Subject: Room delivery robot for our hotels

Hello,

We buy equipment for our hotel group and its franchisees through one yearly tender. At night our desk staff leave reception to carry food and parcels upstairs. We want a delivery robot to do this: staff load it, it drives to the room by corridor and lift, opens a powered door for the guest and returns to its dock. We expect to order 1,500 a year.

It needs two separately locked compartments for 7.5 kg each. Both must take a box 210 mm wide, 280 deep and 150 high, and one of them a box 180 high. Half a litre of spilt soup must stay inside while the robot stands level. If the power fails, staff must still get the order out.

To share a lift with guests it may be at most 600 mm wide and long and 1,100 mm high, and weigh at most 75 kg empty. Fully loaded it should drive at 1.2 m/s, climb ramps of 1 in 8 and cross 20 mm lift gaps, on carpet, vinyl and dry stone. It should run 12 hours on a charge. The stop button must halt it within 0.8 m, and it must not roll away when power is lost. We will have it assessed to ISO 13482.

Our docks are already installed. They press on two contacts in the middle of the robot's back, 94 and 115 mm above the floor, each 30 mm wide and 8 high, and send an infrared signal at 180 mm. The back must also carry our advertising display, upright: 292 x 496 x 11 mm (24 at its electronics), 2.3 kg.

We aim to pay no more than €6,000 each. Our own technicians do the repairs, so battery and wheels must come out with hand tools.

We understand that you have your own machining, sheet metal and assembly, and regular suppliers for castings, extrusions, mouldings, rubber, springs, circuit boards, heat treatment and coatings.

Kind regards,
Head of Procurement

---

**1. The loads that size it**

I plan for 65 kg empty, so 80 kg or 785 N laden. A ramp of 1 in 8 is 7.1 degrees. Climbing it takes 785 x 0.124 = 97 N, plus about 23 N of rolling resistance. I size brakes and springs for 10 degrees (136 N), so that the brief's ramp has a margin.

**2. A footprint that turns in a lift**

The base is a drum 510 across, with the two driven wheels on its middle line. Turning on the spot, the robot sweeps 570, because the rear frame's corners stand 285 from its centre. A square base of that width would sweep 721 across its corners, and crowd the guests in a lift. The cabinet above is narrower, and its side pods reach 488, so the base touches a wall first, except when the rear corners swing toward it.

Three casters carry the rest, one in front and two behind. Three stand firmly on an uneven floor, where four would rock. The rear ones swivel 178 behind the axle. In reverse they swing round and touch only 158 behind it, too little to keep the front caster down in a full stop with both orders at the back.

**3. Grip on polished floors**

Driven wheels fixed to the chassis would hang in the air over a hollow. So each wheel slides 18 up and down on two 12 mm rods. These stand 88 before and behind the axle and only 10 from the tyre's plane, so the wheel load hardly cocks the slide.

- Each of four springs has wire of 2.2, a mean diameter of 23.8 and 11 working coils: 81,500 x 2.2^4 / (8 x 23.8^3 x 11) = 1.6 N/mm.
- Fitted at 81 from 129 free, each gives 77 N. With about 35 N of wheel and carrier, a tyre carries 2 x 77 + 35 = 190 N.
- The brief's ramp then needs a friction of 120 / 380 = 0.32, and 10 degrees needs 0.42.

Stiffer springs would grip better, but would lift the empty robot's casters on a slope. A 5 mm anti-roll bar ties the two carriers and steadies the body, which has only one caster in front.

**4. Wheels that stop by themselves**

A geared motor in line with the axle, say 110 long, would reach from the carrier at 154 to 44 from the middle. It would cut through the bottom plate, which lies at axle height. A direct-drive hub motor fits inside the 140 mm wheel and needs no reducer.

- The brief's ramp takes 120 x 0.07 / 2 = 4.2 N m a wheel, against 5 rated and 9 peak. Ten degrees takes 5.6, for short climbs only.
- At full bump a tyre presses with about 350 N, and skidding sideways adds 0.4 x 350 = 140 N. One of the two 6003 bearings then carries 175 + 140 x 70 / 41 = 410 N, far below its rating.
- A spring-applied brake beside each hub holds 6 N m; 10 degrees asks for 4.8. Braking with 5 N m a wheel gives 10 / 0.07 = 143 N, or 1.8 m/s2 laden.

**5. Plates and posts**

The chassis is a stack: an 8 mm bottom plate, a 4 mm deck and a 4 mm cabinet floor, held apart by turned posts. A cast chassis would need its own tooling. An aluminium bottom plate of equal stiffness would be 11.5 thick and weigh half, but the mass limit doesn't ask for that. The price aim decides for steel, which also puts some 10 kg low down. Four aluminium bars of 15 x 20 carry the cabinet's shelves and covers.

**6. Doors that open out of a flush front**

The doors lie flush, 2 from the side skins. On a plain hidden pin, a door's outer corner would swing on a radius of about 49, and the skin begins 33 from that pin. A hinge barrel outside would clear it, but would stand in the guests' way. A concealed four-bar hinge lifts the door clear: 89 degrees of its short link swing the door 100.

A worm gearmotor drives that link through a tolerance ring, which slips at 1.5 N m when a door is forced. Moving a door of about 1 kg on the ramp takes some 0.2 N m. A sprung bolt locks each door without current. Pull knobs behind the rear hatch draw the bolts by cable. A flush door gives fingers no hold, and pulling it open against its clutch takes about 1.5 x 0.89 / 0.3 = 4.5 N near its free edge. A finger hole there would let a pen reach the bolt's tip and lift it. So staff use a suction lifter with a soft cup 50 wide, which at a fifth of a bar holds 1,960 x 0.02 = 39 N. The doors are moulded smooth, so that it seals.

**7. Compartments for soup and boxes**

Each liner is one moulded tub, 300 wide and 335 deep, 220 high below and 180 above. Its draft makes the floor fall toward the mouth, where a cemented lip 10 high holds about 272 x 332 x 7 mm, or 0.6 litres. The open door stands across part of the mouth and leaves 260. The tub's rounded corner takes 25 of that at the floor, so a square-edged box has 235.

**8. Seeing trolleys and table edges**

The main lidar looks through a slot 336 above the floor, which runs round the front far enough for about 270 degrees. It misses whatever overhangs that plane. So a lidar in each side pod scans an upright plane, and a depth camera over the doors looks 35 degrees down.

**9. Power, dock and leads**

A 25.6 V, 30 Ah pack holds 768 Wh, which is 12.8 hours at a mean of 60 W. The contacts are nickel-plated brass and stand 1 proud of the drum, so the dock meets them first. The stop switch has two contacts, and either one cuts the drives and applies the brakes. Its button stands uncovered on the cap, where a standing person reaches it. Low at the back and under a cover, it would cost a stoop and a second movement; I accept some idle presses instead.

Each motor's 6 mm cable has a loop for the wheel's travel and enters through the hollow axle. Leads to the head rise through grommets on both sides, between liners and skins.

**Making, at 1,500 a year**

- Covers, doors and liners: injection-moulded, ABS for most. Their shapes are curved and carry bosses, and the volume pays for moulds. Most walls are 3, or 2.5 on pods and liners, with draft.
- Plates, shelves, trays and brackets: laser-cut and bent, with clinch nuts for most threads in thin sheet. One wheel carrier serves both sides.
- Posts, rods, axles and hubs: turned; rods and axle seats are ground.
- Flat windows: laser-cut acrylic.
- Bought: motor parts, brakes, bearings, casters, gearmotors, latches, sensors, screens, computers, servo driver, battery and fasteners.

**Assembly and service**

1. Casters, posts, driver, fan, power board and battery go on the bottom plate.
2. Each wheel unit drops in complete, its springs held captive; the anti-roll bar follows from below.
3. Deck and cabinet floor follow, then shelves, bulkhead and doors.
4. Side skins, liners, rear frame, cap and base shells close it.

For the battery, pull off the front hatch, unplug the pack, undo two screws and slide it forward. For a wheel, raise the robot, unplug motor and brake, undo the axle nut and the brake's four screws, and the hub motor drops out below.

**Check against the brief**

- Size: met; 510 wide, 511 long over the contacts, 1,032 high over the stop button. The bumper will add a little to width and length, with 89 to spare.
- Mass: met at 65 kg against 75, which leaves 10 for the bumper and floor sensors.
- Payload of 7.5 kg in each compartment: designed for; to be tested.
- Separate locks: met by a bolt on each door.
- Boxes: met; 235 of flat floor clear of the open door, some 320 of depth behind the lip, and at least 168 and 208 of height.
- Spill: met by calculation, standing level.
- Order out without power: designed for; to be tested. The knobs draw the bolts, and some 5 N on a suction lifter near a door's free edge pull it open against its clutch, while the other hand holds the knob. The rear hatch's two screws need a 2.5 mm hex key. Key and lifter come with each robot, to be kept at reception.
- 1.2 m/s: met; the drives are set for 1.5.
- Ramp of 1 in 8: torque met; grip on carpet, vinyl and stone to be tested.
- Lift gap of 20: a 50 mm caster sinks 2.1 into it; to be tested.
- Stop: 1.2^2 / (2 x 1.8) = 0.4 m plus reaction on the level, if the floor gives a friction of 0.38; to be tested. Down the brief's ramp it would take over 0.8 m, so the navigation holds the robot to 0.8 m/s there: the brakes' 143 N less the slope's 97 leave 0.57 m/s2, and 0.8^2 / (2 x 0.57) = 0.56 m plus reaction. That too needs a friction of 0.38 and has to be tested: 0.32, which just climbs the ramp, would leave (380 x 0.32 - 97) / 80 = 0.31 m/s2 and take about 1 m. On such a floor the speed must drop to 0.6 m/s, for 0.6^2 / (2 x 0.31) = 0.58 m plus reaction.
- No rolling away: met by the brakes' torque on 10 degrees; grip to be tested.
- 12 hours: not shown. A new pack gives 12.8 at 60 W, but that mean is a guess: the two 12 V rails, which feed computers, screens and most sensors, alone draw 48, and driving on the level adds 23 x 1.2 = 28 before losses. The mean over a shift has to be worked out and tested; above 768 / 12 = 64 W, the robot needs a larger pack or a dimmer display.
- Dock contacts and display: met; the contacts are 30 x 8 and centred 94 and 115 above the floor, and the rear frame takes the 292 x 496 display upright, with its 24 of depth. Infrared reception: to be tested.
- Hand tools: met for the fixings; reach to the plugs of pack, motors and brakes to be tried.
- ISO 13482: missed as it stands, and still to be assessed; the model has no bumper and no floor sensors. A bumper switch round the skirt must leave the dock contacts proud; its travel, its switching force and its shape at the dock have to be worked out. Floor sensors must see a stair from beyond the stopping distance; their number, height and angle have to be worked out too. The bumper acts only on touch, with 0.4 m still to run, so the assessor must also accept the lidars as the guard that stops the robot short of people.
- Price: not costed; parts, moulds and assembly have to be added up against the €6,000 before release. Steel plates, the common carrier and the absence of castings serve it.

Trade-offs I accept, except for tipping and locked brakes, which stay open:

- The small casters won't climb a square step of 10.
- Ramps must be taken straight. With both orders at the back of their compartments, I estimate 8 degrees as the limit for backing down. The brief's ramp has 7.1, and a full stop tilts the robot more than 10 would, with 143 N against 136. So the navigation sends it down nose first and reverses it only on the level, at a crawl.
- An empty robot may nod in an emergency stop. Whether it can go over, also laden and nose down on the ramp, has to be tested; softer brakes would help, but lengthen the stop, and must stay well above 3.4 N m a wheel, which only balance the brief's ramp and would not stop a robot rolling down it.
- With a flat battery, the brakes lift only on the charger, so the robot could block a lift door. A hand release on each brake, or a reserve kept in the pack for lifting them, has to be worked out before release.

The bumper, the floor sensors, the way to lift the brakes with a flat battery, the costing and the test for tipping come before release.

design.py (build123d, millimetres) builds the pieces and their assembly, and ends with product, the parts list, where each made piece names the folder of its shop programs. Its other words: bodies: what moves as one, the first standing still; joins: how the copies of a body hold; joints: a tree, each at 0 in the pose drawn; stops: copies that meet at the end of a range; loops: pins that close a linkage; rolls: how it runs on the floor; springs: their two ends; cables: drawn only; order: each copy with the way it comes from, and how far; show: about six seconds of the product at work; along: threaded on before the wire is fixed; carries: the load of its use; yearly: how many are made in a year; spec: the ratings, loads, sizes and flows of such a product; drives: what moves each axis; tools: tool points with their payload. Part 1 of 4:

FILE: design.py
"""Hotel delivery robot: a round differential-drive base under a cabinet with two powered doors."""
import math
from functools import cache

from build123d import *


# ---------------------------------------------------------------- sizes of the outside
WALL = 3
COVE = WALL / 2  # the radius of inside corners between moulded walls
DRAFT, LEAN = 0.6, 4  # degrees, of moulded walls and of the faces where a mould's halves shut on each other
SEAM = 0.3
GAP = 1.5
PANE = 2
GLUE = 0.08
FAR = 400

BASE_R, SKIRT_Z, CREASE_Z = 255, 52, 267
FOOT_R, FOOT_Z = 238, 373
STRIPE_Z, STRIPE_H, STRIPE_T = 64, 17, 1.5
SLOT_Z, SLOT_H, SLOT_END_Y, SLOT_EDGE = 336, 25, 55, 9
SLOT_LIP = 8
SLOT_SCREW_AT, SLOT_SCREW_PITCH, SLOT_SCREW_ANGLE = (150, -106), 40, 53
SLOT_WALL_X = 180  # where the slot's back wall meets the side seam
LIDAR_Y, LIDAR_W = -196, 60
FRONT_HATCH = (176, 128, 308, 14)  # width, bottom, top, corner radius
REAR_HATCH = (304, 128, 314, 16)
SWITCH_FLAP = (104, 323, 369, 5)
HATCH_GAP, LEDGE = 0.6, 5
FINGER_NOTCH, FLAP_BEAD = (44, 12, 6), (3, 2)  # width, height, corner radius; height, rise
DOCK_WINDOW = (138, 167, 196, 4)
SOCKET_Z, SOCKET_D = 148, 16
CONTACT_Z, CONTACT_W, CONTACT_H, CONTACT_T, CONTACT_PITCH = (94, 115), 30, 8, 9, 10.5
CONTACT_SEAT_Y, CONTACT_THREAD = 247, 5

WAIST_Z, TOP_Z, HEIGHT = 671, 972, 1000
WAIST = (185, 175, 197)  # half width, depth before the axle, depth behind it
TOP = (199, 178, 220)
FULLNESS = (20, 7)  # of the front and the rear corners
FLARE = (1.25, 3.2, 1.1)  # how late side, front and back run out into the round foot
CROWN = (0.008, 0.02)
BAND_H, BAND_CHANNEL_H, BAND_CHANNEL, BAND_BACK = 26, 20, 4, 6.5
BADGE = ((54, 13), (12, 26))  # corners of the band's swelling, from its middle
WAIST_WINDOW = ((43, 9), (10, 20))
DOOR_X, SKIN_FRONT_X = 168, 170
DOOR_BOTTOM = ((DOOR_X, 392), (130, 389.5), (92, 382))
SILL_GAP = 2
SILL_TOP = DOOR_BOTTOM[-1][1] - SILL_GAP
DOOR_TOP = ((DOOR_X, 887), (72, 907), (59, 887), (0, 891))
BROW_WINDOW = ((0, 896.5), (56, 893), (69, 917))
GATE_LAND = (6, 0.4)  # width and depth of the flat that takes the gate, in the seam under the brow
WINDOW_GATE = (6, 0.6)  # width and depth of the room for a front window's gate vestige, in its seam
RIDGE_Y, CAP_SLOPE, CAP_RIM = 70, 0.21, 8
CAP_EDGE = (198, -177, 214, 28, 76)  # half width, front, back, front and back corner radius
CAP_TOP = (128, -95, 172, 10, 22)
CAP_FALL = (HEIGHT - TOP_Z - CAP_RIM) / (CAP_EDGE[0] - CAP_TOP[0])
SCREEN_Y, SCREEN_GLASS, SCREEN_LCD = -12.5, (240, 160), (229, 149)  # a 10.1 inch module, whose lit area is 217 x 136
ANTENNA_Y, ANTENNA_D = 134, 58
SPEAKER_AT, READER_AT, READER_SIZE = (153, 112), (162, -14), (44, 42)
MICROPHONE_X, MICROPHONE_Y = (-48, -16, 16, 48), -135
FRAME_X, FRAME_Z, FRAME_Y, FRAME_LEAN, FRAME_ROOT_Y = 153, 460, 241, 2.8, 176
DISPLAY_Z, DISPLAY_SIZE, DISPLAY_ACTIVE = 714, (292, 496, 11), (268, 476)
FRAME_SCREW_X, FRAME_SCREW_Z = 32, 396
STOP_AT = (-90, 95)  # on the cap's flat top, behind the touchscreen
POD_X, POD_Z, POD_WALL, POD_SLOPE = 244, 850, 2.5, 0.24
POD_ROWS = ((188, 62.5, 78), (199, 60, 74), (202, 56, 68), (207, 53.5, 63), (POD_X, 46, 47))  # x, radius below, half length above
POD_ROOF_Z, POD_ROOF_FALL = 891, 1.2
POD_SLIT = (214, 233, 866, 50.3)  # from x, to x, up to z, y of the parting
POD_EDGE, POD_LENS, POD_LENS_X = 5, (86, 20), 221
STRIPE_ARC = 179.8
GAUGE_X = range(-30, 31, 12)
DISPLAY_SCREW = (218, 481)

# ---------------------------------------------------------------- sizes of the base's inside
CLEAR = {3: 3.4, 4: 4.5, 5: 5.5, 6: 6.6}
PITCH = {3: 0.5, 4: 0.7, 5: 0.8, 6: 1, 12: 1.25, 16: 1, 22: 1}
SHEET, BRACKET_T = 2, 3
MAGNET_D, MAGNET_H = 6, 3
INSERT_D, INSERT_L = 5, 5
SPRUE_HOLE, GATE_POCKET = 6, (8, 1)  # width and depth of the room for a neighbour's gate vestige
PLATE_R, PLATE_Z, PLATE_T = 244, 70, 8
EDGE_BREAK = 0.4  # on the bottom plate's cut edges, which a hand meets when the robot is lifted
DECK_R, DECK_Z, DECK_T = 240, 274, 4
FLOOR_R, FLOOR_Z, FLOOR_T = 232, 363, 4
PLATE_TOP, DECK_TOP, FLOOR_TOP = PLATE_Z + PLATE_T, DECK_Z + DECK_T, FLOOR_Z + FLOOR_T
POST_D, POST_THREAD = 20, {4: 12, 6: 16}
KEEPER_HOLE, KEY_HOLE = 7.5, 6
CLINCH, PIVOT_SEAT = {3: 4.2, 4: 5.4}, (7.1, 4)  # holes for self-clinching nuts and standoffs; the standoff under a hinge pin


def pair(*spots):
    return [(s * x, *rest) for x, *rest in spots for s in (-1, 1)]


def corners(size, at=(0, 0)):
    return [(at[0] + i * size[0] / 2, at[1] + k * size[1] / 2) for i in (-1, 1) for k in (-1, 1)]


LONG_POSTS, SHORT_POSTS = pair((142, -160), (172, 122), (80, 215)), pair((48, -92), (130, 135))
SHELL_TABS = pair((60, 216), (198, 98))
SHELL_WELL_X, SHELL_WELL_Y, SHELL_WELL_Z, SHELL_BRACKET_Y = 60, 228, 302, 212
SHELL_BRACKETS = corners((2 * SHELL_WELL_X, 2 * SHELL_BRACKET_Y))
TRUNK, TRUNK_HOLE, TRUNK_BORE = (168, 42), 40, 36
REAR_WAY, STOP_WAY, GLOW_WAY, WHEEL_WAY = (0, 172), (0, 140), (70, 24), (103, 28)
WHEEL_D, WHEEL_W, TRACK = 140, 42, 400
AXLE_Z = WHEEL_D / 2
CARRIER_X, CARRIER_T, CARRIER_Z, CARRIER_REACH, CARRIER_TAB = 154, 5, (108, 185), 51, (67, 103)
DROPOUT_W, DROPOUT_DEPTH = 124, 38
ROD_X, ROD_Y, ROD_D, ROD_HEAD_D, ROD_PILOT = 190, 88, 12, 20, 7  # before and behind the tyre, so that its load does not cock the slide
RODS = corners((2 * ROD_X, 2 * ROD_Y))
TRAVEL, BUMPER_T, BUSH_FLANGE = 18, 3, 1
BLOCK_D, BLOCK_H = 27, CARRIER_Z[0] - BUSH_FLANGE - TRAVEL - BUMPER_T - PLATE_TOP
ROD_STEP = CARRIER_Z[1] + BUSH_FLANGE + TRAVEL + BUMPER_T - PLATE_TOP
ROD_TOP = DECK_Z - PLATE_TOP
SPRING_D, SPRING_WIRE, SPRING_COILS, SPRING_FITTED, SPRING_FREE = 26, 2.2, 11, DECK_Z - BLOCK_H - CARRIER_Z[1], 129
# The anti-roll bar steadies the body on its three casters, and is soft enough for each wheel to follow the floor by itself.
ROLL_BAR_D, ROLL_BAR_X, ROLL_BAR_TIP, ROLL_BAR_ARM, ROLL_BAR_BEND, ROLL_BAR_DROP = 5, 118, 160, 72, 16, 15
FORK_ROOM = 4  # the bar's tip slides into the carrier's fork as the wheel rises
BAR_BEARING, BAR_BEARING_X, BAR_BEARING_HOLES = (12, 34, 7), 95, 22
ROLL_BAR = Pos(0, -115, PLATE_Z - BAR_BEARING[2]) * Rot(-ROLL_BAR_DROP, 0, 0)
BAR_BEARINGS = pair((BAR_BEARING_X, ROLL_BAR.position.Y))
BAR_BEARING_SCREWS = [(x, y + s * BAR_BEARING_HOLES / 2) for x, y in BAR_BEARINGS for s in (-1, 1)]
# The hub motor, measured outward from the carrier's face
BEARING = (17, 35, 10)  # 6003, with the clearance C3 of motor bearings
BEARING_RING, BEARING_SHOULDER, BEARING_FLOAT = 22.8, 30, 0.2
HUB_D, HUB_BORE, HUB_BOSS, HUB_PCD, HUB_THREAD = 116, 100, 44, 108, 8
HUB_ROOM, HUB_SPLIT, HUB_WALL = (30, 61), 27, 4
BEARING_GRIP, MAGNET_RING_GRIP = 0.02, 0.08  # the steel rings go into the warmed aluminium, and stay tight at 65 C
STATOR_D, STATOR_Z, MAGNET_RING_BORE = 88, (40, 57), 89.5
AXLE_THREAD, AXLE_FLATS, AXLE_STUB, AXLE_MIDDLE, AXLE_BORE, AXLE_PORT = 12, 10, 21, 20, 7, (31, 46)
AXLE_BORE_DEPTH, AXLE_RELIEF = 59, (10.4, -2.5, 0.5)  # the nut clamps the carrier through a spacer and the bearing's inner ring
# Without current the brakes stop 80 kg from 1.5 m/s in 0.65 m, and hold it on 10 degrees, which takes 4.8 N m each.
BRAKE_D, BRAKE_BORE, BRAKE_T, BRAKE_DISC_D, BRAKE_DISC_Z, BRAKE_LEAD = 84, 46, 20, 68, (13, 17), 32
BRAKE_SCREWS, BRAKE_SQUARE, BRAKE_HUB_Z = corners((53, 53)), 38, (11, 18)
CASTERS, CASTER_D, CASTER_TRAIL, CASTER_HOLES = [(0, -190), *pair((100, 178))], 50, 20, (46, 46)
BATTERY, BATTERY_Y, TRAY_TOP, TRAY_X, TRAY_FOOT = (156, 216, 120), -94, 143, 100, 18
STRAP_Y, BATTERY_FRONT = -130, BATTERY_Y - BATTERY[1] / 2
TRAY_SCREWS, STRAP_SCREWS, PAD_T = pair((110, -175), (110, -80)), pair((91, STRAP_Y - 12), (91, STRAP_Y + 12)), 3
BATTERY_STOP_SCREWS = pair((15, BATTERY_FRONT - 14))
DRIVER, DRIVER_AT, DRIVER_HOLES = (150, 97, 31), (0, -95), (140, 60)
FAN, FAN_AT, FAN_HOLES, GUARD_T = (60, 15), (0, 50), (50, 50), 3
COMPUTER, COMPUTER_AT, COMPUTER_HOLES = (130, 100, 42), (0, 92), (144, 70)
LIDAR_HOLES = (44, 44)
BOARD_T, BOARD_LIFT = 1.6, 10
POWER_BOARD, POWER_AT = (150, 110), (0, 140)
CONTROL_BOARD, CONTROL_AT = (90, 66), (0, -25)
DOOR_BOARD, DOOR_BOARD_AT = (90, 64), (40, -30)
# Where the sockets stand on each board
POWER_PLUGS = {"battery": (-52, -46), "driver": (-16, -46), "fan": (14, -48), "inlet": (-58, 46), "dock": (-44, 46), "stop": (-22, 48), "switch": (-4, 48), "base": (20, 48), "trunk": (48, 48),
               "release": (-28, 36), "left brake": (-15, 36), "right brake": (-2, 36), "signals": (19, 36)}
CONTROL_PLUGS = {"supply": (-24, 27), "computer": (-2, 27), "doors": (22, 27), "driver": (-24, -27), "dock": (-2, -27), "lights": (22, -27),
                 "signals": (-27, -16), "battery": (-3, -18), "gauge": (30, 17)}
DOOR_PLUGS = {"in": (-22, 26), "out": (0, 26), "motor": (-24, -26), "open": (-5, -26), "shut": (8, -26), "latch": (25, -26),
              "left side": (16, 27), "right side": (28, 27), "left front": (16, 21), "right front": (28, 21)}
# and on each bought unit: the place, the way out, width and height
UNIT_PLUGS = {"Battery": {"power": ((-52, 108, 57), (0, 1, 0), 18, 11), "data": ((-20, 108, 97), (0, 1, 0), 10, 7)},
              "Servo driver": {"power": ((-16, 48.5, 18), (0, 1, 0), 18, 10), "data": ((-40, 48.5, 18), (0, 1, 0), 12, 7),
                               "left": ((-63, 10, 18), (-1, 0, 0), 18, 10), "right": ((63, 10, 18), (1, 0, 0), 18, 10)},
              "Navigation computer": {"power": ((8, 50, 22), (0, 1, 0), 10, 8), "control": ((-2, -50, 28), (0, -1, 0), 12, 7),
                                      "lidar": ((40, -50, 22), (0, -1, 0), 12, 9), "head": ((-65, 0, 22), (-1, 0, 0), 12, 9)},
              "Main lidar": {"data": ((0, 30, 17), (0, 1, 0), 12, 9)}}
SWITCH_PLATE_Y, SWITCH_PLATE_X, MAIN_SWITCH_Z, SWITCH_PLATE_SCREWS = 207, 40, 345, pair((31, 191))
STOP_HOLE, STOP_TRAVEL, STOP_COLLAR, STOP_HEAD = 22.3, 4, 18, 10
ROCKER_X, RELEASE_X, RELEASE_Z, RELEASE_HOLE = 14, (14, 32), 302, 6
STIFFENER = (150, 20)
SOCKET_Y, SOCKET_SCREWS = 238, pair((32, 220))
DOCK_Z, DOCK_RECEIVER = sum(DOCK_WINDOW[1:3]) / 2, (88, 14, 6)
HATCH_SCREWS = pair((57, DOCK_Z))

# ---------------------------------------------------------------- sizes of the cabinet's inside
BULKHEAD_Y, BULKHEAD_X, BULKHEAD_Z = -136, 171, (374, 918)
UPRIGHT, UPRIGHT_X, UPRIGHT_Y, UPRIGHT_TOP = (15, 20), 156, (-124, 110), 906
BULKHEAD_SCREW_Z, SKIN_SCREW_Z = (430, 570, 740, 870), (450, 600, 850)
SKIN_HOLE, SKIN_COUNTERBORE = 5.2, (9, 3.5)  # shank and head float by 0.6 each way, which takes up the scatter of the skin's shrinkage
SKIN_BOSSES = [(y, z) for y in UPRIGHT_Y for z in SKIN_SCREW_Z]
BAY_W, BAY_DEPTH, BAY_CORNER, LINER_WALL = 300, 335, 25, 2.5
BAY_Z = ((408, 628), (698, 878))  # floor and ceiling of the lower and the upper compartment
LIP_H, LIP_T = 10, 3  # the lip across a liner's mouth keeps in rolling goods and 0.6 litres of a spill
SHELF_Z, CEILING_Z = [z - 11 for z, _ in BAY_Z], [z + 6 for _, z in BAY_Z]
FLANGE, FLANGE_HOLE = 21, 13
STAY_X, STAY_Y, STAY_W, STAY_DROP, STAY_RISE = 60, 207, 24, 11, 28
RAIL_SCREW_X = 60
TRAY_Y, TRAY_HALF, TRAY_FLANGE, TRAY_NOTCH_X, DOOR_STOP_X = -141, 166, 21, 40, 159
DOOR_SCREW_X, DOOR_SCREW_Z, DOOR_RIB_Y = 130, ((490, 600), (728, 850)), -163
DOOR_BEAM, DOOR_BEAM_WALL = (300, 15, 40), 2  # a closed section, which keeps the door's free corner from being peeled open
# A concealed four-bar hinge: 89 degrees of the short link lift the door clear of the skin and swing it 100 degrees.
CRANK_PIVOT, CRANK_PIN, ROCKER_PIN, ROCKER_PIVOT, CRANK_SWING = (-137, -133), (-159, -150), (-137, -154), (-34, -126), 89
LINK_T, LINK_R, LONG_LINK_R, PIN_D, PIN_SHOULDER, LINK_BUSH = 3, 7, 7.8, 6, 4.2, 8  # fully open, the short links' ends stop on the long links
# The gearmotor turns a sleeve, and a tolerance ring the crank's hub. It slips at the gearmotor's rated 1.5 N m, so that a forced door can't strip the worm.
CRANK_HUB, CRANK_HUB_BORE, SLEEVE_D, SHAFT_FLAT, FLAG_Z, FLAG_ANGLE = (14, 20.5), (10, 11), 8.5, 2.5, 6.3, 15
MOTOR_RISE, MOTOR_HOLES, BRACKET_SCREWS = 25, pair((9, -9), (9, 24)), pair((7, 84))
DRIVE_SCREWS = [(CRANK_PIVOT[0] + u, CRANK_PIVOT[1] + v) for u, v in BRACKET_SCREWS]
END_SWITCH, END_SWITCH_R, END_SWITCH_HOLE = (25, 8, 8.2), 12, 16  # the flag passes 1 mm before their faces; they sense 2.5
# One senses a tongue at the shut door's free edge, the other the open crank.
TONGUE_X, TONGUE_W, TONGUE_H = 144, 12, 7
END_SWITCHES = [Pos(TONGUE_X, TRAY_Y + 1) * Rot(0, 0, 90), Pos(*CRANK_PIVOT) * Rot(0, 0, FLAG_ANGLE + CRANK_SWING) * Pos(END_SWITCH_R, 0)]
END_SWITCH_SCREWS = [tuple((place * Pos(END_SWITCH_HOLE, 0)).position) for place in END_SWITCHES]
LATCH_AT, LATCH_RISE, LATCH_TRAVEL, LATCH_SCREWS = (125, -152), 7, 6, (6, 18)
BAR_SCREWS, BROW_SCREWS = pair((95, WAIST_Z)), pair((95, 911))
# The depth camera looks down, and sees the floor from 0.45 m before the skirt.
CAMERA_TILT, CAMERA_KNEE_Z, CAMERA_RUN, CAMERA_BRACKET_SCREWS = 35, 902, 25, pair((12, 893))
CAMERA_KNEE = Pos(0, BULKHEAD_Y - SHEET / 2, CAMERA_KNEE_Z) * Rot(CAMERA_TILT, 0, 0)
CAMERA_SEAT = CAMERA_KNEE * Pos(0, -SHEET / 2, CAMERA_RUN)
DEPTH_CAMERA_SCREW, WAIST_CAMERA_SCREW = 22.5, 10
BULKHEAD_WAYS, BAND_WAY = [(-78, WAIST_Z - 8), *((x, z) for x in (78, 144) for z in (WAIST_Z - 8, 903))], (76, 4)
SILL_SCREWS = pair((75, -165))
POD_SEAT_X, POD_SCREWS, POD_CABLE = 202, ((-35, 888), (35, 904), (6, 897)), (-16, 890)
SIDE_LIDAR_X, SIDE_LIDAR_Z = 198, 856
SIDE_LIDAR_SCREWS = [(s * 14, SIDE_LIDAR_Z + s * 14) for s in (-1, 1)]
TOP_PLATE_Z = CEILING_Z[1] + SHEET
HEAD_BOARD, HEAD_BOARD_AT = (146, 102), (0, 68)
ANTENNAS = [*pair((75, 125)), (0, 86)]
SCREEN_TUB, SCREEN_CABLE, SCREEN_WAY = 8, (0, 20), (24, 24)
SCREEN_POST, HEAD_POST = 70, 80
CAP_SCREWS = [*pair((97, -45, TOP_PLATE_Z + SCREEN_POST)), (0, ANTENNA_Y, TOP_PLATE_Z + HEAD_POST)]
FRAME_TABS, FRAME_TAB_Z = pair((80, 185)), TOP_PLATE_Z + HEAD_POST


def door_screws(upper):
    return pair(*((DOOR_SCREW_X, z) for z in DOOR_SCREW_Z[upper]))


def board_holes(size, at=(0, 0)):
    return corners((size[0] - 10, size[1] - 10), at)


# ---------------------------------------------------------------- shared features
LOW = (Align.CENTER, Align.CENTER, Align.MIN)
X, Y, Z = Vector(1, 0, 0), Vector(0, 1, 0), Vector(0, 0, 1)
SLOPE, LEAN_SLOPE = math.tan(math.radians(DRAFT)), math.tan(math.radians(LEAN))


def cut(*shapes):
    add(shapes, mode=Mode.SUBTRACT)


def keep(shape):
    add(shape, mode=Mode.INTERSECT)


def brick(x0, x1, y0, y1, z0, z1):
    return Solid.make_box(abs(x1 - x0), abs(y1 - y0), abs(z1 - z0), Plane((min(x0, x1), min(y0, y1), min(z0, z1))))


def rod(at, way, d, length, taper=0):
    """A cylinder from a point; with a taper in degrees it widens on its way."""
    plane = Plane(Vector(at), z_dir=way)
    return Solid.make_cone(d / 2, d / 2 + length * math.tan(math.radians(taper)), length, plane) if taper else Solid.make_cylinder(d / 2, length, plane)


def figure(points, radius=0):
    face = Face(Wire.make_polygon(points))
    return face.fillet_2d(radius, face.vertices()) if radius else face


def both_sides(half):
    """An outline from its right half."""
    return [*half, *((-x, z) for x, z in reversed(half) if x)]


def panel(width, bottom, top, radius, grow=0):
    return figure(both_sides([(width / 2 + grow, bottom - grow), (width / 2 + grow, top + grow)]), max(radius + grow, 1))


def through(outline, y0, y1):
    """An outline in x and z, drawn out from y0 to y1."""
    return Solid.extrude(Plane.XZ.offset(-y0) * outline, Y * (y1 - y0))


def across(outline, x0=-FAR, x1=FAR):
    """An outline in y and z, drawn out from x0 to x1."""
    return Solid.extrude(Plane.YZ.offset(x0) * outline, X * (x1 - x0))


def upward(outline, z0, z1):
    return Solid.extrude(Pos(0, 0, z0) * outline, Z * (z1 - z0))


def ruled(*faces):
    return Solid.make_loft([face.outer_wire() for face in faces], ruled=True)


def turned(profile):
    """A solid of revolution about z from (radius, z) corners."""
    return Solid.revolve(Plane.XZ * figure(profile), 360, Axis.Z)


def toward(at, way):
    return Plane(Vector(at), z_dir=way).location


def coved(body, point, radius=COVE):
    """The body, rounded all along the edge of its face at that point."""
    return body.fillet(radius, body.faces().sort_by_distance(point)[0].edges())


# ---------------------------------------------------------------- base covers
def drum_radius(z):
    return BASE_R - max(z - CREASE_Z, 0) * (BASE_R - FOOT_R) / (FOOT_Z - CREASE_Z)


@cache
def drum(inset=0):
    """The base's outer body, or the room at a depth under its skin."""
    low, high = SKIRT_Z - bool(inset), FOOT_Z - SEAM + bool(inset)
    return turned([(0, low), (BASE_R - inset, low), (BASE_R - inset, CREASE_Z), (drum_radius(high) - inset, high), (0, high)])


def slot_layer(grow=0):
    """Floor and ceiling of the lidar slot, which open toward the front by the draft."""
    half = lambda y: SLOT_H / 2 + grow - y * SLOPE
    return across(figure([(-FAR, SLOT_Z - half(-FAR)), (FAR, SLOT_Z - half(FAR)), (FAR, SLOT_Z + half(FAR)), (-FAR, SLOT_Z + half(-FAR))]))


def slotted_drum(inset=0):
    """The drum less the lidar's field of view, which is all round but for a wedge behind it."""
    lower, upper = (drum(inset) - slot_layer(inset)).solids().sort_by(Axis.Z)
    lower = lower.fillet(SLOT_LIP - inset, lower.faces().sort_by(Axis.Z)[-1].edges())
    if inset:  # the slot's ceiling is blended into the collar, as far as the side seams
        upper = coved(upper, (0, 0, SLOT_Z)) + (upper & brick(-FAR, FAR, -SEAM, FAR, 0, FAR))
    wedge = figure(both_sides([(0, inset * 1.4 - SLOT_WALL_X), (FAR, FAR + inset * 1.4 - SLOT_WALL_X)]))
    body = lower + [upper, upward(wedge, SLOT_Z - SLOT_H, SLOT_Z + SLOT_H) & drum(inset + 0.2)]
    return body.fillet(COVE + inset, body.edges().filter_by(GeomType.LINE).sort_by(SortBy.LENGTH)[-4:])


def slot_floor(side):
    """The slot's floor, with its origin between the two screws on one side."""
    x, y = SLOT_SCREW_AT
    return Pos(side * x, y, SLOT_Z - SLOT_H / 2 + y * SLOPE) * Rot(DRAFT, 0, side * SLOT_SCREW_ANGLE)


def slot_screws():
    return [slot_floor(side) * Pos(s * SLOT_SCREW_PITCH / 2, 0) for side in (-1, 1) for s in (-1, 1)]


def slot_holes():
    """For each of these screws: the driver's way through the slot's ceiling, and its hole in the floor."""
    down = -Z.rotate(Axis.X, DRAFT)
    return [(place.position - down * high, down, d, depth) for high, d, depth in ((SLOT_H + 6, 9, 5), (0, CLEAR[4], WALL + 1)) for place in slot_screws()]


def catches(hatch, side):
    """Where a hatch's magnets meet those of its shell; the battery passes between them, and the rear hatch is screwed"""
    width, bottom, top, _ = hatch
    spots = {FRONT_HATCH: [(0, bottom + 6), *pair((38, top - 6))], SWITCH_FLAP: pair((width / 2 - 9, (bottom + top) / 2)), REAR_HATCH: []}[hatch]
    return [Vector(x, side * round(math.sqrt((drum_radius(z) - WALL) ** 2 - (abs(x) + 5) ** 2) - 4), z) for x, z in spots]


def hatch_seat(hatch, side):
    """A rebate with its magnet cups, in the shell that is being built."""
    ahead, spots = side * Y, catches(hatch, side)
    add((drum(2) - drum(WALL + 2)) & through(panel(*hatch, 2), 0, side * FAR))
    opening = through(panel(*hatch, -LEDGE), side * FOOT_R / 2, side * FAR)
    for p in spots:
        opening -= rod((p.X, 0, p.Z), ahead, 16, FAR)
    cut(opening)
    for p in spots:
        add(rod(p - ahead * 4.5, ahead, 14.5, 30, 1) & drum(2))
    cut(through(panel(*hatch), side * FOOT_R / 2, side * FAR) - drum(WALL + 0.15))
    for p in spots:
        cut(rod(p, ahead, 10.4, 30, 1), rod(p, -ahead, MAGNET_D, MAGNET_H))


def hatch_cover(hatch, side):
    ahead = side * Y
    add((drum() - drum(WALL)) & through(panel(*hatch, -HATCH_GAP), 0, side * FAR))
    for p in catches(hatch, side):
        add(rod(p, ahead, 9.5, 30, 1) & drum(2))
        cut(rod(p, ahead, MAGNET_D, MAGNET_H), rod(p, ahead, 5, 30, -1) & drum(WALL + 0.5))


def finger_notch(z, side):
    """A fingertip hooks behind the cover's edge at that height."""
    width, high, radius = FINGER_NOTCH
    cut(through(panel(width, z - high, z + high, radius), 0, side * FAR))


def shell_fittings(hatch, side):
    """The stripe's groove; two screw wells behind the hatch, and tabs that lie under the bottom plate and on the cabinet floor"""
    for x in (-SHELL_WELL_X, SHELL_WELL_X):
        well = lambda d, y: ruled(*(Plane.XZ.offset(-side * v) * Pos(x, 0) * panel(d, SHELL_WELL_Z - d / 2, hatch[2] - 5 + d / 2, d / 2 - 0.5, (v - y) / 50) for v in (y, BASE_R)))
        add(well(13, SHELL_WELL_Y) & drum(WALL + 0.3))
        cut(well(8.5, SHELL_WELL_Y + WALL), rod((x, 0, SHELL_WELL_Z), side * Y, CLEAR[4], FAR))
    floor = BASE_R - STRIPE_T - GLUE
    cut(turned([(floor, STRIPE_Z), (BASE_R + 1, STRIPE_Z - 0.3), (BASE_R + 1, STRIPE_Z + STRIPE_H + 0.3), (floor, STRIPE_Z + STRIPE_H)]))
    for x, y in SHELL_TABS:
        for z in (PLATE_Z - WALL, FLOOR_TOP):
            ends = [Pos(x, side * (y + v), z + WALL / 2) * (Plane.XZ * Face.make_rect(16 + v / 20, WALL + 2 * SLOPE * (v - 2))) for v in (-8, 110)]
            add(ruled(*ends) & drum(2))


def tab_notches():
    """Room in a round plate for the roots of the shells' tabs, which thicken by their draft."""
    cut(*(upward(figure([(x + u, s * v) for u, v in ((-12, y + 6), (12, y + 6), (12, FAR), (-12, FAR))], 2), -1, 10) for x, y in SHELL_TABS for s in (-1, 1)))


def shell_holes(side):
    return [(Vector(x, side * y, PLATE_Z - WALL), Z, CLEAR[4], WALL) for x, y in SHELL_TABS]


def drill(holes):
    cut(*(rod(*hole[:4]) for hole in holes))


@cache
def front_shell_moulding():
    floor = SLOT_Z - SLOT_H / 2
    with BuildPart() as shell:
        add(slotted_drum())
        cut(slotted_drum(WALL))
        # Behind the side seams only the slot's lining goes on, inside the rear shell.
        lip = [(drum_radius(floor) - SLOT_LIP, z) for z in (CREASE_Z, floor + WALL)]
        lining = turned([(0, CREASE_Z), *lip, *((drum_radius(z) - WALL - 0.5, z) for z in (floor + 2 * WALL, FLOOR_Z)), (0, FLOOR_Z)])
        cut(brick(-FAR, FAR, -SEAM, FAR, 0, FAR) - (lining & brick(-FAR, FAR, -FAR, SLOT_END_Y + 20, 0, FAR)))
        well = LIDAR_W / 2 + 2
        cut(upward(figure(both_sides([(well, LIDAR_Y - well), (well + 3 * well * LEAN_SLOPE, LIDAR_Y + 2 * well)])), floor - 8, floor + SLOT_H - 2))
        hatch_seat(FRONT_HATCH, -1)
        shell_fittings(FRONT_HATCH, -1)
        cut(*(rod((x, -FAR, STRIPE_Z + STRIPE_H / 2), Y, 4, FAR / 2) for x in GAUGE_X))
    return shell.part


def make_front_shell():
    with BuildPart() as shell:
        add(front_shell_moulding())
        drill(shell_holes(-1) + slot_holes())
    return shell.part


@cache
def rear_shell_moulding():
    with BuildPart() as shell:
        add(drum() - drum(WALL))
        keep(brick(-FAR, FAR, SEAM, FAR, 0, FAR))
        half = SLOT_H / 2
        cut(across(figure([(-20, SLOT_Z - half - 0.3), (SLOT_END_Y, SLOT_Z - half + 0.8), (SLOT_END_Y, SLOT_Z + half - 0.8), (-20, SLOT_Z + half + 0.3)], SLOT_EDGE)))
        hatch_seat(REAR_HATCH, 1)
        hatch_seat(SWITCH_FLAP, 1)
        shell_fittings(REAR_HATCH, 1)
        for z in CONTACT_Z:
            pad = (CONTACT_W, z - CONTACT_H / 2, z + CONTACT_H / 2, 2)
            rim = lambda y, grow: Plane.XZ.offset(-y) * panel(*pad, grow)
            add(ruled(rim(CONTACT_SEAT_Y - 2, 2), rim(BASE_R - 2, 2.2)))
            cut(ruled(rim(CONTACT_SEAT_Y, 0.2), rim(BASE_R + 1, 0.4)))
            # Two screws hold a contact; its terminal post passes freely between them
            cut(*(rod((s * CONTACT_PITCH, FOOT_R, z), Y, CLEAR[3] if s else 7, 20) for s in (-1, 0, 1)))
    return shell.part


def make_rear_shell():
    with BuildPart() as shell:
        add(rear_shell_moulding())
        drill(shell_holes(1))
    return shell.part


def make_front_hatch():
    with BuildPart() as hatch:
        hatch_cover(FRONT_HATCH, -1)
        finger_notch(FRONT_HATCH[2], -1)
    return hatch.part


def make_rear_hatch():
    with BuildPart() as hatch:
        hatch_cover(REAR_HATCH, 1)
        for x, z in HATCH_SCREWS:  # two screw wells lie in the dark window
            add(rod((x, SOCKET_Y, z), Y, 13, 30, 1) & drum(2))
            cut(rod((x, SOCKET_Y + WALL, z), Y, 8.5, 30, 1), rod((x, SOCKET_Y, z), Y, CLEAR[4], WALL))
        cut(through(panel(*DOCK_WINDOW, 0.2), 0, FAR) - drum(STRIPE_T), through(panel(DOCK_RECEIVER[0] + 10, *DOCK_WINDOW[1:], -3), 0, FAR))
        cut(through(panel(GATE_POCKET[0], DOCK_WINDOW[1] - GATE_POCKET[1], DOCK_Z, 1), 0, FAR) - drum(PANE))  # clears the window's gate
        cut(rod((0, BASE_R, SOCKET_Z), -Y, SOCKET_D + 6, 10, 2))
    return hatch.part


def make_switch_flap():
    (width, bottom, top, radius), (high, rise) = SWITCH_FLAP, FLAP_BEAD
    with BuildPart() as flap:
        hatch_cover(SWITCH_FLAP, 1)
        finger_notch(bottom, 1)
        bead = lambda y, grow: Plane.XZ.offset(-y) * panel(width - 2 * radius, top - 2 - high, top - 2, 1, grow)
        add((drum(-rise) - drum(1)) & ruled(bead(FOOT_R - 10, 0.5), bead(FOOT_R + 5, 0)))
    return flap.part


def make_dock_window():
    with BuildPart() as window:
        add(drum() - drum(STRIPE_T))
        keep(through(panel(*DOCK_WINDOW), 0, FAR))
        cut(*(rod((x, BASE_R, z), -Y, 9, 20, 2) for x, z in HATCH_SCREWS))
    return window.part


def make_stripe():
    with BuildPart() as stripe:
        with BuildSketch(Plane.XZ.rotated((0, 0, 90 - STRIPE_ARC / 2))):
            with Locations((BASE_R - STRIPE_T / 2, STRIPE_H / 2)):
                Rectangle(STRIPE_T, STRIPE_H - 0.4)
        revolve(axis=Axis.Z, revolution_arc=STRIPE_ARC)
    return stripe.part


# ---------------------------------------------------------------- cabinet covers
def skin_point(angle, z):
    """The cabinet is a crowned square at waist and top, and runs out into a circle at its foot."""
    c, s = math.cos(math.radians(angle)), math.sin(math.radians(angle))
    back = s > 0
    r = (abs(c) ** FULLNESS[back] + abs(s) ** FULLNESS[back]) ** (-1 / FULLNESS[back])
    up, down = max(z - WAIST_Z, 0) / (TOP_Z - WAIST_Z), max(WAIST_Z - z, 0) / (WAIST_Z - FOOT_Z)
    size = [a + (b - a) * up for a, b in zip(WAIST, TOP)]
    x, y = size[0] * c * r * (1 - CROWN[0] * (s * r) ** 2), size[1 + back] * s * r * (1 - CROWN[1] * (c * r) ** 2)
    return Vector(x + (FOOT_R * c - x) * down ** FLARE[0], y + (FOOT_R * s - y) * down ** FLARE[1 + back], z)


@cache
def cabinet(inset=0):
    """The cabinet's outer body, or the room at a depth under its skin."""
    angles = [90 + 90 * quarter + a for quarter in range(4) for a in (0, 13, 25, 33, 38, 41.5, 45, 48.5, 52, 57, 65, 77)]
    sections = []
    for z in range(FOOT_Z - 10, HEIGHT, 44):
        points = []
        for a in angles:
            out = (skin_point(a + 0.5, z) - skin_point(a - 0.5, z)).cross(Z).normalized()
            lean = (skin_point(a, z + 5) - skin_point(a, z - 5)).dot(out) / 10
            points.append(skin_point(a, z) - out * inset * math.hypot(1, lean))
        sections.append(Wire([Edge.make_spline(points, periodic=True, parameters=[*angles, angles[0] + 360])]))
    return Solid.make_loft(sections)


def skin(region, outer=0, inner=WALL):
    """The layer between two depths, inside a region."""
    return (cabinet(outer) & region) - cabinet(inner)


def cap_edge(y):
    return TOP_Z - CAP_SLOPE * max(RIDGE_Y - y, 0)


def cabinet_elevation(inset=0):
    return figure([(-FAR, FOOT_Z + inset), (FAR, FOOT_Z + inset), *((y, cap_edge(y) - SEAM - inset) for y in (FAR, RIDGE_Y, -FAR))])


def under_cap():
    return across(cabinet_elevation())


def band_edge(way, grow=0, x=DOOR_X):
    """The right half of the light band's upper (1) or lower (-1) edge, from the side inward."""
    return [(u, WAIST_Z + way * (h + grow)) for u, h in ((x, BAND_H / 2), *BADGE)]


def band_outline(grow=0, x=SKIN_FRONT_X - SEAM):
    return figure(both_sides(band_edge(-1, grow, x)[::-1] + band_edge(1, grow, x)))


def front(outline):
    return through(outline, BULKHEAD_Y, -FAR)


def side_region(z0, z1, short=0):
    """The right side, from the doors' edge round to the rear frame."""
    return upward(figure([(SKIN_FRONT_X + short, -FAR), (FAR, -FAR), (FAR, FAR), (FRAME_X + SEAM + short, FAR), (FRAME_X + SEAM + short, 0), (SKIN_FRONT_X + short, 0)]), z0, z1)


def band_layer(height, way):
    """A layer at the waist whose faces have draft along x."""
    half = lambda x: height / 2 + way * (x - FRAME_X) * SLOPE
    return through(figure([(0, WAIST_Z - half(0)), (FAR, WAIST_Z - half(FAR)), (FAR, WAIST_Z + half(FAR)), (0, WAIST_Z + half(0))]), -FAR, FAR)


@cache
def skin_moulding():
    with BuildPart() as side:
        add(cabinet() & side_region(0, HEIGHT) & ruled(*(Plane.YZ.offset(x) * cabinet_elevation((x - SKIN_FRONT_X) * SLOPE) for x in (0, FAR))))
        cut(cabinet(WALL) - (band_layer(BAND_H + 1, 1) - cabinet(BAND_BACK)))
        cut(band_layer(BAND_H + 0.2, 1) - cabinet(PANE))
        cut(band_layer(BAND_CHANNEL_H, 1) - cabinet(BAND_CHANNEL))
        # Bosses with brass inserts stand on the uprights
        for y, z in SKIN_BOSSES:
            foot = (UPRIGHT_X + UPRIGHT[0], y, z)
            add(rod(foot, X, 9, 60, DRAFT) & cabinet(PANE))
            cut(rod(foot, X, INSERT_D, INSERT_L), rod(foot, X, 4.6, 60, -0.8) & cabinet(BAND_CHANNEL))
        # Under the pod: pads for its screws, bosses for the lidar and a cable hole
        for y, z in POD_SCREWS:
            add(rod((POD_SEAT_X, y, z), -X, 13.5, 12, 1) - cabinet(PANE))
            cut(rod((POD_SEAT_X - WALL, y, z), -X, 8.5, 12, 1), rod((POD_SEAT_X, y, z), -X, CLEAR[4], WALL))
        for y, z in SIDE_LIDAR_SCREWS:
            add(rod((SIDE_LIDAR_X, y, z), -X, 11, 12, 1) - cabinet(PANE))
            cut(rod((SIDE_LIDAR_X - WALL, y, z), -X, 6.5, 12, 1), rod((SIDE_LIDAR_X, y, z), -X, CLEAR[3], WALL))
        cut(rod((UPRIGHT_X, *POD_CABLE), X, 12, 60))
    return side.part


@cache
def make_right_skin():
    with BuildPart() as side:
        add(skin_moulding())
        cut(rod((UPRIGHT_X, BAND_WAY[1], WAIST_Z), X, SPRUE_HOLE, 60))
    return side.part


def mirrored(part):
    with BuildPart() as other:
        add(part.mirror(Plane.YZ))
    return other.part


def make_left_skin():
    return mirrored(make_right_skin())


@cache
def make_right_diffuser():
    with BuildPart() as diffuser:
        add(skin(side_region(WAIST_Z - BAND_H / 2, WAIST_Z + BAND_H / 2), 0, PANE))
    return diffuser.part


def make_left_diffuser():
    return mirrored(make_right_diffuser())


def waist_window_outline(grow=0):
    (x0, h0), (x1, h1) = WAIST_WINDOW
    return figure(both_sides([(x1, WAIST_Z - h1 - grow), (x0 + grow, WAIST_Z - h0 - grow), (x0 + grow, WAIST_Z + h0 + grow), (x1, WAIST_Z + h1 + grow)]), 5)


def gate_room(z):
    return front(Pos(0, z) * Face.make_rect(WINDOW_GATE[0], 2 * WINDOW_GATE[1]))


def screw_bosses(spots, y, depth=WALL):
    """Cored bosses for brass inserts, from the back of a front cover to the plane y"""
    add([rod((x, y, z), -Y, 9, 80, DRAFT) & cabinet(PANE if depth == WALL else WALL) for x, z in spots])
    cut(*(rod((x, y, z), -Y, 4.6, 80, -0.8) & cabinet(depth) for x, z in spots))


def insert_seats(spots, y):
    return [(Vector(x, y, z), -Y, INSERT_D, INSERT_L) for x, z in spots]


def make_middle_bar():
    with BuildPart() as bar:
        add(skin(ruled(*(Plane.XZ.offset(y) * band_outline(-e, SKIN_FRONT_X - SEAM - e) for y, e in ((WAIST[1] - 25, 0), (WAIST[1], 0.3)))), PANE, BAND_BACK))
        screw_bosses(BAR_SCREWS, BULKHEAD_Y, BAND_BACK)
        drill(insert_seats(BAR_SCREWS, BULKHEAD_Y))
        cut(front(band_outline((BAND_CHANNEL_H - BAND_H) / 2, FOOT_R)) - front(waist_window_outline(5)) - cabinet(BAND_CHANNEL))
        cut(front(waist_window_outline(-3)) - cabinet(BAND_CHANNEL), *(rod((x, BULKHEAD_Y, z), -Y, 6.5, 80) for x, z in pair((BAND_WAY[0], WAIST_Z))))
        cut(rod((0, BULKHEAD_Y, WAIST_Z), -Y, 18, 80))
    return bar.part


def make_front_diffuser():
    with BuildPart() as diffuser:
        add(skin(front(band_outline()), 0, PANE))
        cut(ruled(*(Plane.XZ.offset(WAIST[1] + 1 - depth) * waist_window_outline(depth * SLOPE) for depth in (0, 2 * WALL))))
        cut(gate_room(WAIST_Z - WAIST_WINDOW[1][1]))
    return diffuser.part


def make_waist_window():
    with BuildPart() as window:
        add(skin(front(waist_window_outline(-0.05)), 0, PANE))
    return window.part


def brow_window_outline(grow=0):
    return Face(figure(both_sides(BROW_WINDOW), 3).outer_wire().offset_2d(grow)) if grow else figure(both_sides(BROW_WINDOW), 3)


def door_outline(upper):
    return figure(both_sides(band_edge(1, GAP)[::-1] + list(DOOR_TOP) if upper else list(DOOR_BOTTOM[::-1]) + band_edge(-1, GAP)), 3)


@cache
def brow_moulding():
    x = SKIN_FRONT_X - SEAM
    (_, z0), (x1, z1), (x2, z2), (_, z3) = DOOR_TOP
    land = [(x2 - GAP - u, z2 + GAP + GATE_LAND[1]) for u in (GATE_LAND[0], 0)]
    edge = [(0, z3 + GAP), *land, (x1 - GAP, z1 + GAP + 1), (x, z0 + GAP + 2.8), (x, TOP_Z)]
    with BuildPart() as brow:
        add(skin(front(figure(both_sides(edge))) & under_cap()))
        cut(front(brow_window_outline(0.2)) - cabinet(PANE), front(brow_window_outline(-2)))
        cut(gate_room(BROW_WINDOW[-1][1]) - cabinet(PANE))
        screw_bosses(BROW_SCREWS, BULKHEAD_Y)
    return brow.part


def make_brow():
    with BuildPart() as brow:
        add(brow_moulding())
        drill(insert_seats(BROW_SCREWS, BULKHEAD_Y))
    return brow.part


def make_brow_window():
    with BuildPart() as window:
        add(skin(front(brow_window_outline()), 0, PANE))
    return window.part


def door_skin(upper):
    with BuildPart() as door:
        add(skin(front(door_outline(upper))))
        spots = door_screws(upper)
        # Ribs tie the bosses
        thick = lambda y: 0.7 + (DOOR_RIB_Y - y) * SLOPE
        for z in DOOR_SCREW_Z[upper]:
            add(across(figure([(y, z + s * thick(y)) for y, s in ((DOOR_RIB_Y, -1), (DOOR_RIB_Y, 1), (-FOOT_R, 1), (-FOOT_R, -1))]), -DOOR_SCREW_X + 3, DOOR_SCREW_X - 3) & cabinet(PANE))
        screw_bosses(spots, TRAY_Y - SHEET)
        drill(insert_seats(spots, TRAY_Y - SHEET))
    return door.part


def make_upper_door():
    return door_skin(True)


def make_lower_door():
    return door_skin(False)


def make_sill():
    x = SKIN_FRONT_X - SEAM
    (_, z0), _, (_, z1) = DOOR_BOTTOM

    def roof(drop, bottom, wider):
        edge = [(x + wider, z0 - 2 * GAP - drop), *((u, z - SILL_GAP - drop) for u, z in DOOR_BOTTOM[1:])]
        return through(figure(both_sides([(x + wider, bottom), *edge])), BULKHEAD_Y + wider, -FAR)

    with BuildPart() as sill:
        add(cabinet() & roof(0, FOOT_Z, 0))
        cut(cabinet(WALL) & roof(WALL, FOOT_Z - 1, 1))
        inside = sill.faces().filter_by(GeomType.BSPLINE).sort_by(SortBy.AREA)[0]
        fillet([edge for edge in inside.edges() if edge.bounding_box().min.Z > FOOT_Z + 1], COVE)
        # Screw wells stand on the cabinet floor
        for u, v in SILL_SCREWS:
            add(rod((u, v, FLOOR_TOP), Z, 13, z1 - GAP - FLOOR_TOP - 1, 1))
            fillet(sill.edges().filter_by(GeomType.CIRCLE).sort_by_distance((u, v, SILL_TOP))[0], COVE)
            cut(rod((u, v, FLOOR_TOP + WALL), Z, 8.5, 20, 1), rod((u, v, FLOOR_Z), Z, CLEAR[4], 10))
    return sill.part

# ---------------------------------------------------------------- pods
def pod_roof(x=POD_X, inset=0):
    """The pod's sloping top, with its origin at x."""
    return Plane((x, 0, POD_ROOF_Z + (POD_X - x) * POD_ROOF_FALL), x_dir=(0, 1, POD_SLOPE), z_dir=(POD_ROOF_FALL, -POD_SLOPE, 1)).offset(-inset)


def pod_body(rows, inset):
    sections = []
    for x, radius, half in rows:
        r, top = radius - inset, POD_ROOF_Z + (POD_X - x) * POD_ROOF_FALL
        wide = r + (half - radius) * (HEIGHT - POD_Z) / (top - POD_Z)
        lean = math.atan2(wide - r, HEIGHT - POD_Z)
        ends = [(x, s * r * math.cos(lean), POD_Z - r * math.sin(lean)) for s in (1, -1)]
        sides = Wire.make_polygon([ends[0], (x, wide, HEIGHT), (x, -wide, HEIGHT), ends[1]], close=False)
        sections.append(Wire([*sides.edges(), Edge.make_three_point_arc(ends[1], (x, 0, POD_Z - r), ends[0])]))
    body = Solid.make_loft(sections, ruled=True).split(pod_roof(inset=inset), keep=Keep.BOTTOM)
    face, roof = body.faces().sort_by(Axis.X)[-1], body.faces().filter_by(pod_roof())[0]
    eaves = [edge for edge in roof.edges() if rows[0][0] + 1 < edge.center().X < rows[-1][0] - 1]
    body = body.fillet(POD_EDGE - inset, [*face.edges(), *eaves])
    return body.fillet(COVE, body.edges().filter_by(Plane.YZ).group_by(Axis.X, tol_digits=2)[1]) if inset else body


def pod_lens_outline(grow=0):
    long, high = POD_LENS[0] / 2 + grow, POD_LENS[1] / 2 + grow
    return figure([(-long + 1, -high), (long - 4, -high), (long + 4, high), (-long - 1, high)], 2)


@cache
def make_right_pod():
    x0, x1, top, parting = POD_SLIT
    with BuildPart() as pod:
        add(pod_body(POD_ROWS, 0))
        cut(pod_body([*((x - 1.2, *row) for x, *row in POD_ROWS[:-2]), POD_ROWS[-2], (POD_X - POD_WALL, 46.5, 48)], POD_WALL))
        cut(cabinet(-0.2))
        cut(through(figure([(x0, 0), (x1, 0), (x1, top - 0.2), (x0, top + 0.2)]), -FAR, FAR))
        for s in (-1, 1):  # the slit's ends are drafted both ways from the mould's parting
            cut(brick(x0, x1, s * 45, s * 70, top - 10, top + 20).split(Plane(((x0 + x1) / 2, s * parting, top), z_dir=(-0.02, -0.8 * s, 1)), keep=Keep.BOTTOM))
        for y, z in POD_SCREWS:
            foot, deep = (POD_SEAT_X, y, z), POD_X - POD_SEAT_X
            add(rod(foot, X, 8.5, deep - 2, DRAFT).split(pod_roof(inset=2), keep=Keep.BOTTOM))
            cut(rod(foot, X, INSERT_D, INSERT_L), rod(foot, X, 4.6, deep - WALL, -0.8).split(pod_roof(inset=WALL), keep=Keep.BOTTOM))
        cut(Solid.extrude(pod_roof(POD_LENS_X, 1) * pod_lens_outline(1), X * 5))
        cut(Solid.extrude(pod_roof(POD_LENS_X, 1) * pod_lens_outline(-4), X * -4))
    return pod.part


def make_left_pod():
    return mirrored(make_right_pod())


def make_pod_lens():
    with BuildPart() as lens:
        extrude(pod_lens_outline(), STRIPE_T, dir=Z)
    return lens.part


# ---------------------------------------------------------------- cap
def cap_ring(t, back, drop=0, inset=0):
    """Half of the cap's outline, from its edge (t = 0) up to its flat top (t = 1)."""
    x, y0, y1, r0, r1 = (a + (b - a) * t for a, b in zip(CAP_EDGE, CAP_TOP))
    x, y, r = x - inset, y1 - inset if back else y0 + inset, (r1 if back else r0) - inset
    lift = CAP_RIM + t * (HEIGHT - TOP_Z - CAP_RIM) - drop
    face = Face(Wire.make_polygon([(u, v, cap_edge(v) + lift) for u, v in ((x, RIDGE_Y), (x, y), (-x, y), (-x, RIDGE_Y))]))
    return face.fillet_2d(r, [v for v in face.vertices() if abs(v.Y - y) < 1])


def cap_body(rings):
    return ruled(*(cap_ring(t, False, *more) for t, *more in rings)) + ruled(*(cap_ring(t, True, *more) for t, *more in rings))


def screen_plane(depth=0):
    return Plane((0, SCREEN_Y, cap_edge(SCREEN_Y) + HEIGHT - TOP_Z), x_dir=X, z_dir=(0, -CAP_SLOPE, 1)).offset(-depth)


def facet(x, y, drop=0):
    """The plane of a side facet of the cap, with its origin over (x, y)."""
    fall = math.copysign(CAP_FALL, x)
    z = cap_edge(y) + CAP_RIM + (CAP_EDGE[0] - abs(x)) * CAP_FALL - drop
    return Plane((x, y, z), x_dir=(1, 0, -fall), z_dir=(fall, -CAP_SLOPE * (y < RIDGE_Y), 1))


def plate(size, radius, grow=0):
    return panel(size[0], -size[1] / 2, size[1] / 2, radius, grow)


def make_cap():
    def tub(wall, top):
        depth, grow = SCREEN_TUB + wall, 2 + wall
        floor = screen_plane(depth)
        body = ruled(floor * plate(SCREEN_LCD, 2, grow), Pos(0, 0, depth - top) * (floor * plate(SCREEN_LCD, 2, grow + 0.3)))
        return coved(body, floor.origin, COVE + wall)

    with BuildPart() as cap:
        add(cap_body([(0, CAP_RIM, -0.3), (0, 0, 0), (1, 0, 0)]))
        eaves = WALL * (1 - CAP_FALL)
        room = cap_body([(0, CAP_RIM + 1, WALL - 0.3), (0, eaves, WALL), (1, WALL, 0)])
        cut(room.fillet(COVE, [edge for edge in room.edges() if abs((edge @ 0.5).Z - cap_edge((edge @ 0.5).Y) - CAP_RIM + eaves) < 0.1]))
        # The touchscreen's tub hides two screw wells, the antenna's cover a third
        add(tub(2.5, 1.5))
        fillet(cap.faces().sort_by_distance(screen_plane(2 * WALL).origin + X * (CAP_TOP[0] - WALL))[0].inner_wires()[0].edges(), COVE)
        add(rod((0, ANTENNA_Y, HEIGHT - PANE - 2.5), Z, ANTENNA_D + 4, WALL, 1))
        add([rod((x, y, z), Z, 14, cap_edge(y) + HEIGHT - TOP_Z - z - 4, 1) for x, y, z in CAP_SCREWS])
        cut(tub(0, -1), Solid.extrude(screen_plane(PANE) * plate(SCREEN_GLASS, 4, 0.6), Z * 5))
        cut(rod((0, ANTENNA_Y, HEIGHT - PANE), Z, ANTENNA_D + 0.6, 5, 1))
        for x, y, z in CAP_SCREWS:
            cut(rod((x, y, z + WALL), Z, 9, 35, 1), rod((x, y, z), Z, CLEAR[4], WALL))
        cut(upward(Pos(*SCREEN_CABLE) * plate(SCREEN_WAY, 8), TOP_Z - 30, HEIGHT))
        for s in (-1, 1):
            cut(*(rod((s * SPEAKER_AT[0] + 7 * i, SPEAKER_AT[1] + 8 * k, TOP_Z), Z, 3, 40) for i in range(-2, 3) for k in range(-2, 3)))
        cut(*(rod((x, MICROPHONE_Y, cap_edge(MICROPHONE_Y)), Z, 3, 40) for x in MICROPHONE_X))
        cut(rod((*STOP_AT, TOP_Z), Z, STOP_HOLE, 40))  # IEC 60947-5-1 hole for a 22 mm button
        seat = facet(*READER_AT).offset(-STRIPE_T)
        cut(Solid.extrude(seat * plate(READER_SIZE, 3, 0.6), Z * 5), Solid.extrude(seat * plate(READER_SIZE, 3, -5), Z * -5))
    return cap.part


def make_antenna_cover():
    with BuildPart() as cover:
        Cylinder(ANTENNA_D / 2, PANE, align=LOW)
    return cover.part


def make_reader_window():
    with BuildPart() as window:
        extrude(plate(READER_SIZE, 3), STRIPE_T, dir=Z)
    return window.part


# ---------------------------------------------------------------- rear frame
def frame_y(z):
    return FRAME_Y - (z - FRAME_Z) * math.tan(math.radians(FRAME_LEAN))


def display_plane(depth=0):
    return Plane((0, frame_y(DISPLAY_Z), DISPLAY_Z), x_dir=-X, z_dir=Y.rotate(Axis.X, FRAME_LEAN)).offset(-depth)


def frame_block(inset, bottom, top, start=FRAME_ROOT_Y):
    """A block that narrows toward the back by the draft."""
    ring = lambda y: Plane.XZ.offset(-y) * figure(both_sides([(FRAME_X - inset - (y - FRAME_ROOT_Y) * SLOPE, z + way * (y - FRAME_ROOT_Y) * SLOPE) for z, way in ((bottom, 1), (top, -1))]))
    return ruled(ring(start), ring(BASE_R))


def frame_holes():
    return [*((Vector(x, v, TOP_Z), -Z, CLEAR[4], TOP_Z - FRAME_TAB_Z) for x, v in FRAME_TABS),
            *((Vector(s * FRAME_X, *DISPLAY_SCREW), -s * X, CLEAR[3], 5) for s in (-1, 1))]


@cache
def rear_frame_moulding():
    top = TOP_Z - SEAM
    face = lambda inset: across(figure([(0, FRAME_Z - 5), (FRAME_Y - 7 - inset, FRAME_Z - 5), (frame_y(FRAME_Z + 6) - inset, FRAME_Z + 6), (frame_y(top - 8) - inset, top - 8), (CAP_EDGE[2] - inset, top + 1), (0, top + 1)]))
    with BuildPart() as frame:
        add(cabinet() & frame_block(0, FOOT_Z - 5, FRAME_Z + 20) & under_cap())
        add(frame_block(0, FRAME_Z, top) & face(0))
        fillet([frame.edges().sort_by_distance(skin_point(90 + s * 20, FRAME_Z))[0] for s in (-1, 1)], COVE)
        cut(cabinet(WALL) & brick(-FAR, FAR, 0, FAR, 0, FRAME_Z + WALL + 2))
        room = frame_block(WALL, FRAME_Z + WALL, top - WALL, FRAME_ROOT_Y - 1) & face(PANE + 2)
        cut(room.fillet(COVE, [edge for edge in room.edges() if edge.center().Y > FRAME_ROOT_Y]))
        cut(Solid.extrude(display_plane(PANE) * plate(DISPLAY_ACTIVE, 1, 3.4), Y * 5), Solid.extrude(display_plane(PANE) * plate(DISPLAY_ACTIVE, 1), Y * -5))
        # Two screw wells stand on the switch plate
        for x in (-FRAME_SCREW_X, FRAME_SCREW_X):
            seat = (x, SWITCH_PLATE_Y + WALL, FRAME_SCREW_Z)
            add(rod((x, SWITCH_PLATE_Y, FRAME_SCREW_Z), Y, 13, 40, 1) & cabinet(PANE))
            cut(rod(seat, Y, 8.5, 40, 1), rod(seat, -Y, CLEAR[4], WALL))
        add([brick(x - 6, x + 6, FRAME_ROOT_Y, frame_y(top - 8) - 3, FRAME_TAB_Z, top - 2) & face(2) for x, _ in FRAME_TABS])
    return frame.part


def make_rear_frame():
    with BuildPart() as frame:
        add(rear_frame_moulding())
        drill(frame_holes())
    return frame.part


def make_display_pane():
    with BuildPart() as pane:
        extrude(plate(DISPLAY_ACTIVE, 1, 3), PANE, dir=Z)
    return pane.part


# ---------------------------------------------------------------- chassis
def bent(points, t=SHEET):
    """The section of a bent sheet from the corners of its middle line; the inside radius is one thickness."""
    line = [Vector(p) for p in points]
    normals = [(b - a).normalized().cross(Z) for a, b in zip(line, line[1:])]
    mitres = [normals[0], *((a + b) / (1 + a.dot(b)) for a, b in zip(normals, normals[1:])), normals[-1]]
    sides = {s: [p + m * s * t / 2 for p, m in zip(line, mitres)] for s in (1, -1)}
    face = Face(Wire.make_polygon(sides[1] + sides[-1][::-1]))
    for k in range(1, len(line) - 1):
        outside = 1 if normals[k - 1].cross(normals[k]).Z > 0 else -1
        for s, radius in ((-outside, t), (outside, 2 * t)):
            face = face.fillet_2d(radius, [face.vertices().sort_by_distance(sides[s][k])[0]])
    return face


def holes(spots, d, z0=-1, z1=10):
    cut(*(rod((x, y, z0), Z, d, z1 - z0) for x, y, *_ in spots))


def drilled(at, way, d, depth):
    cut(rod(at, way, d, depth), Solid.make_cone(d / 2, 0, 0.3 * d, Plane(Vector(at) + way * depth, z_dir=way)))


def tapped(at, way, size, depth):
    """A blind thread, and the tap drill's hole beyond it."""
    drilled(at, way, size - PITCH[size], depth + 3 * PITCH[size])
    cut(rod(at, way, size, depth))
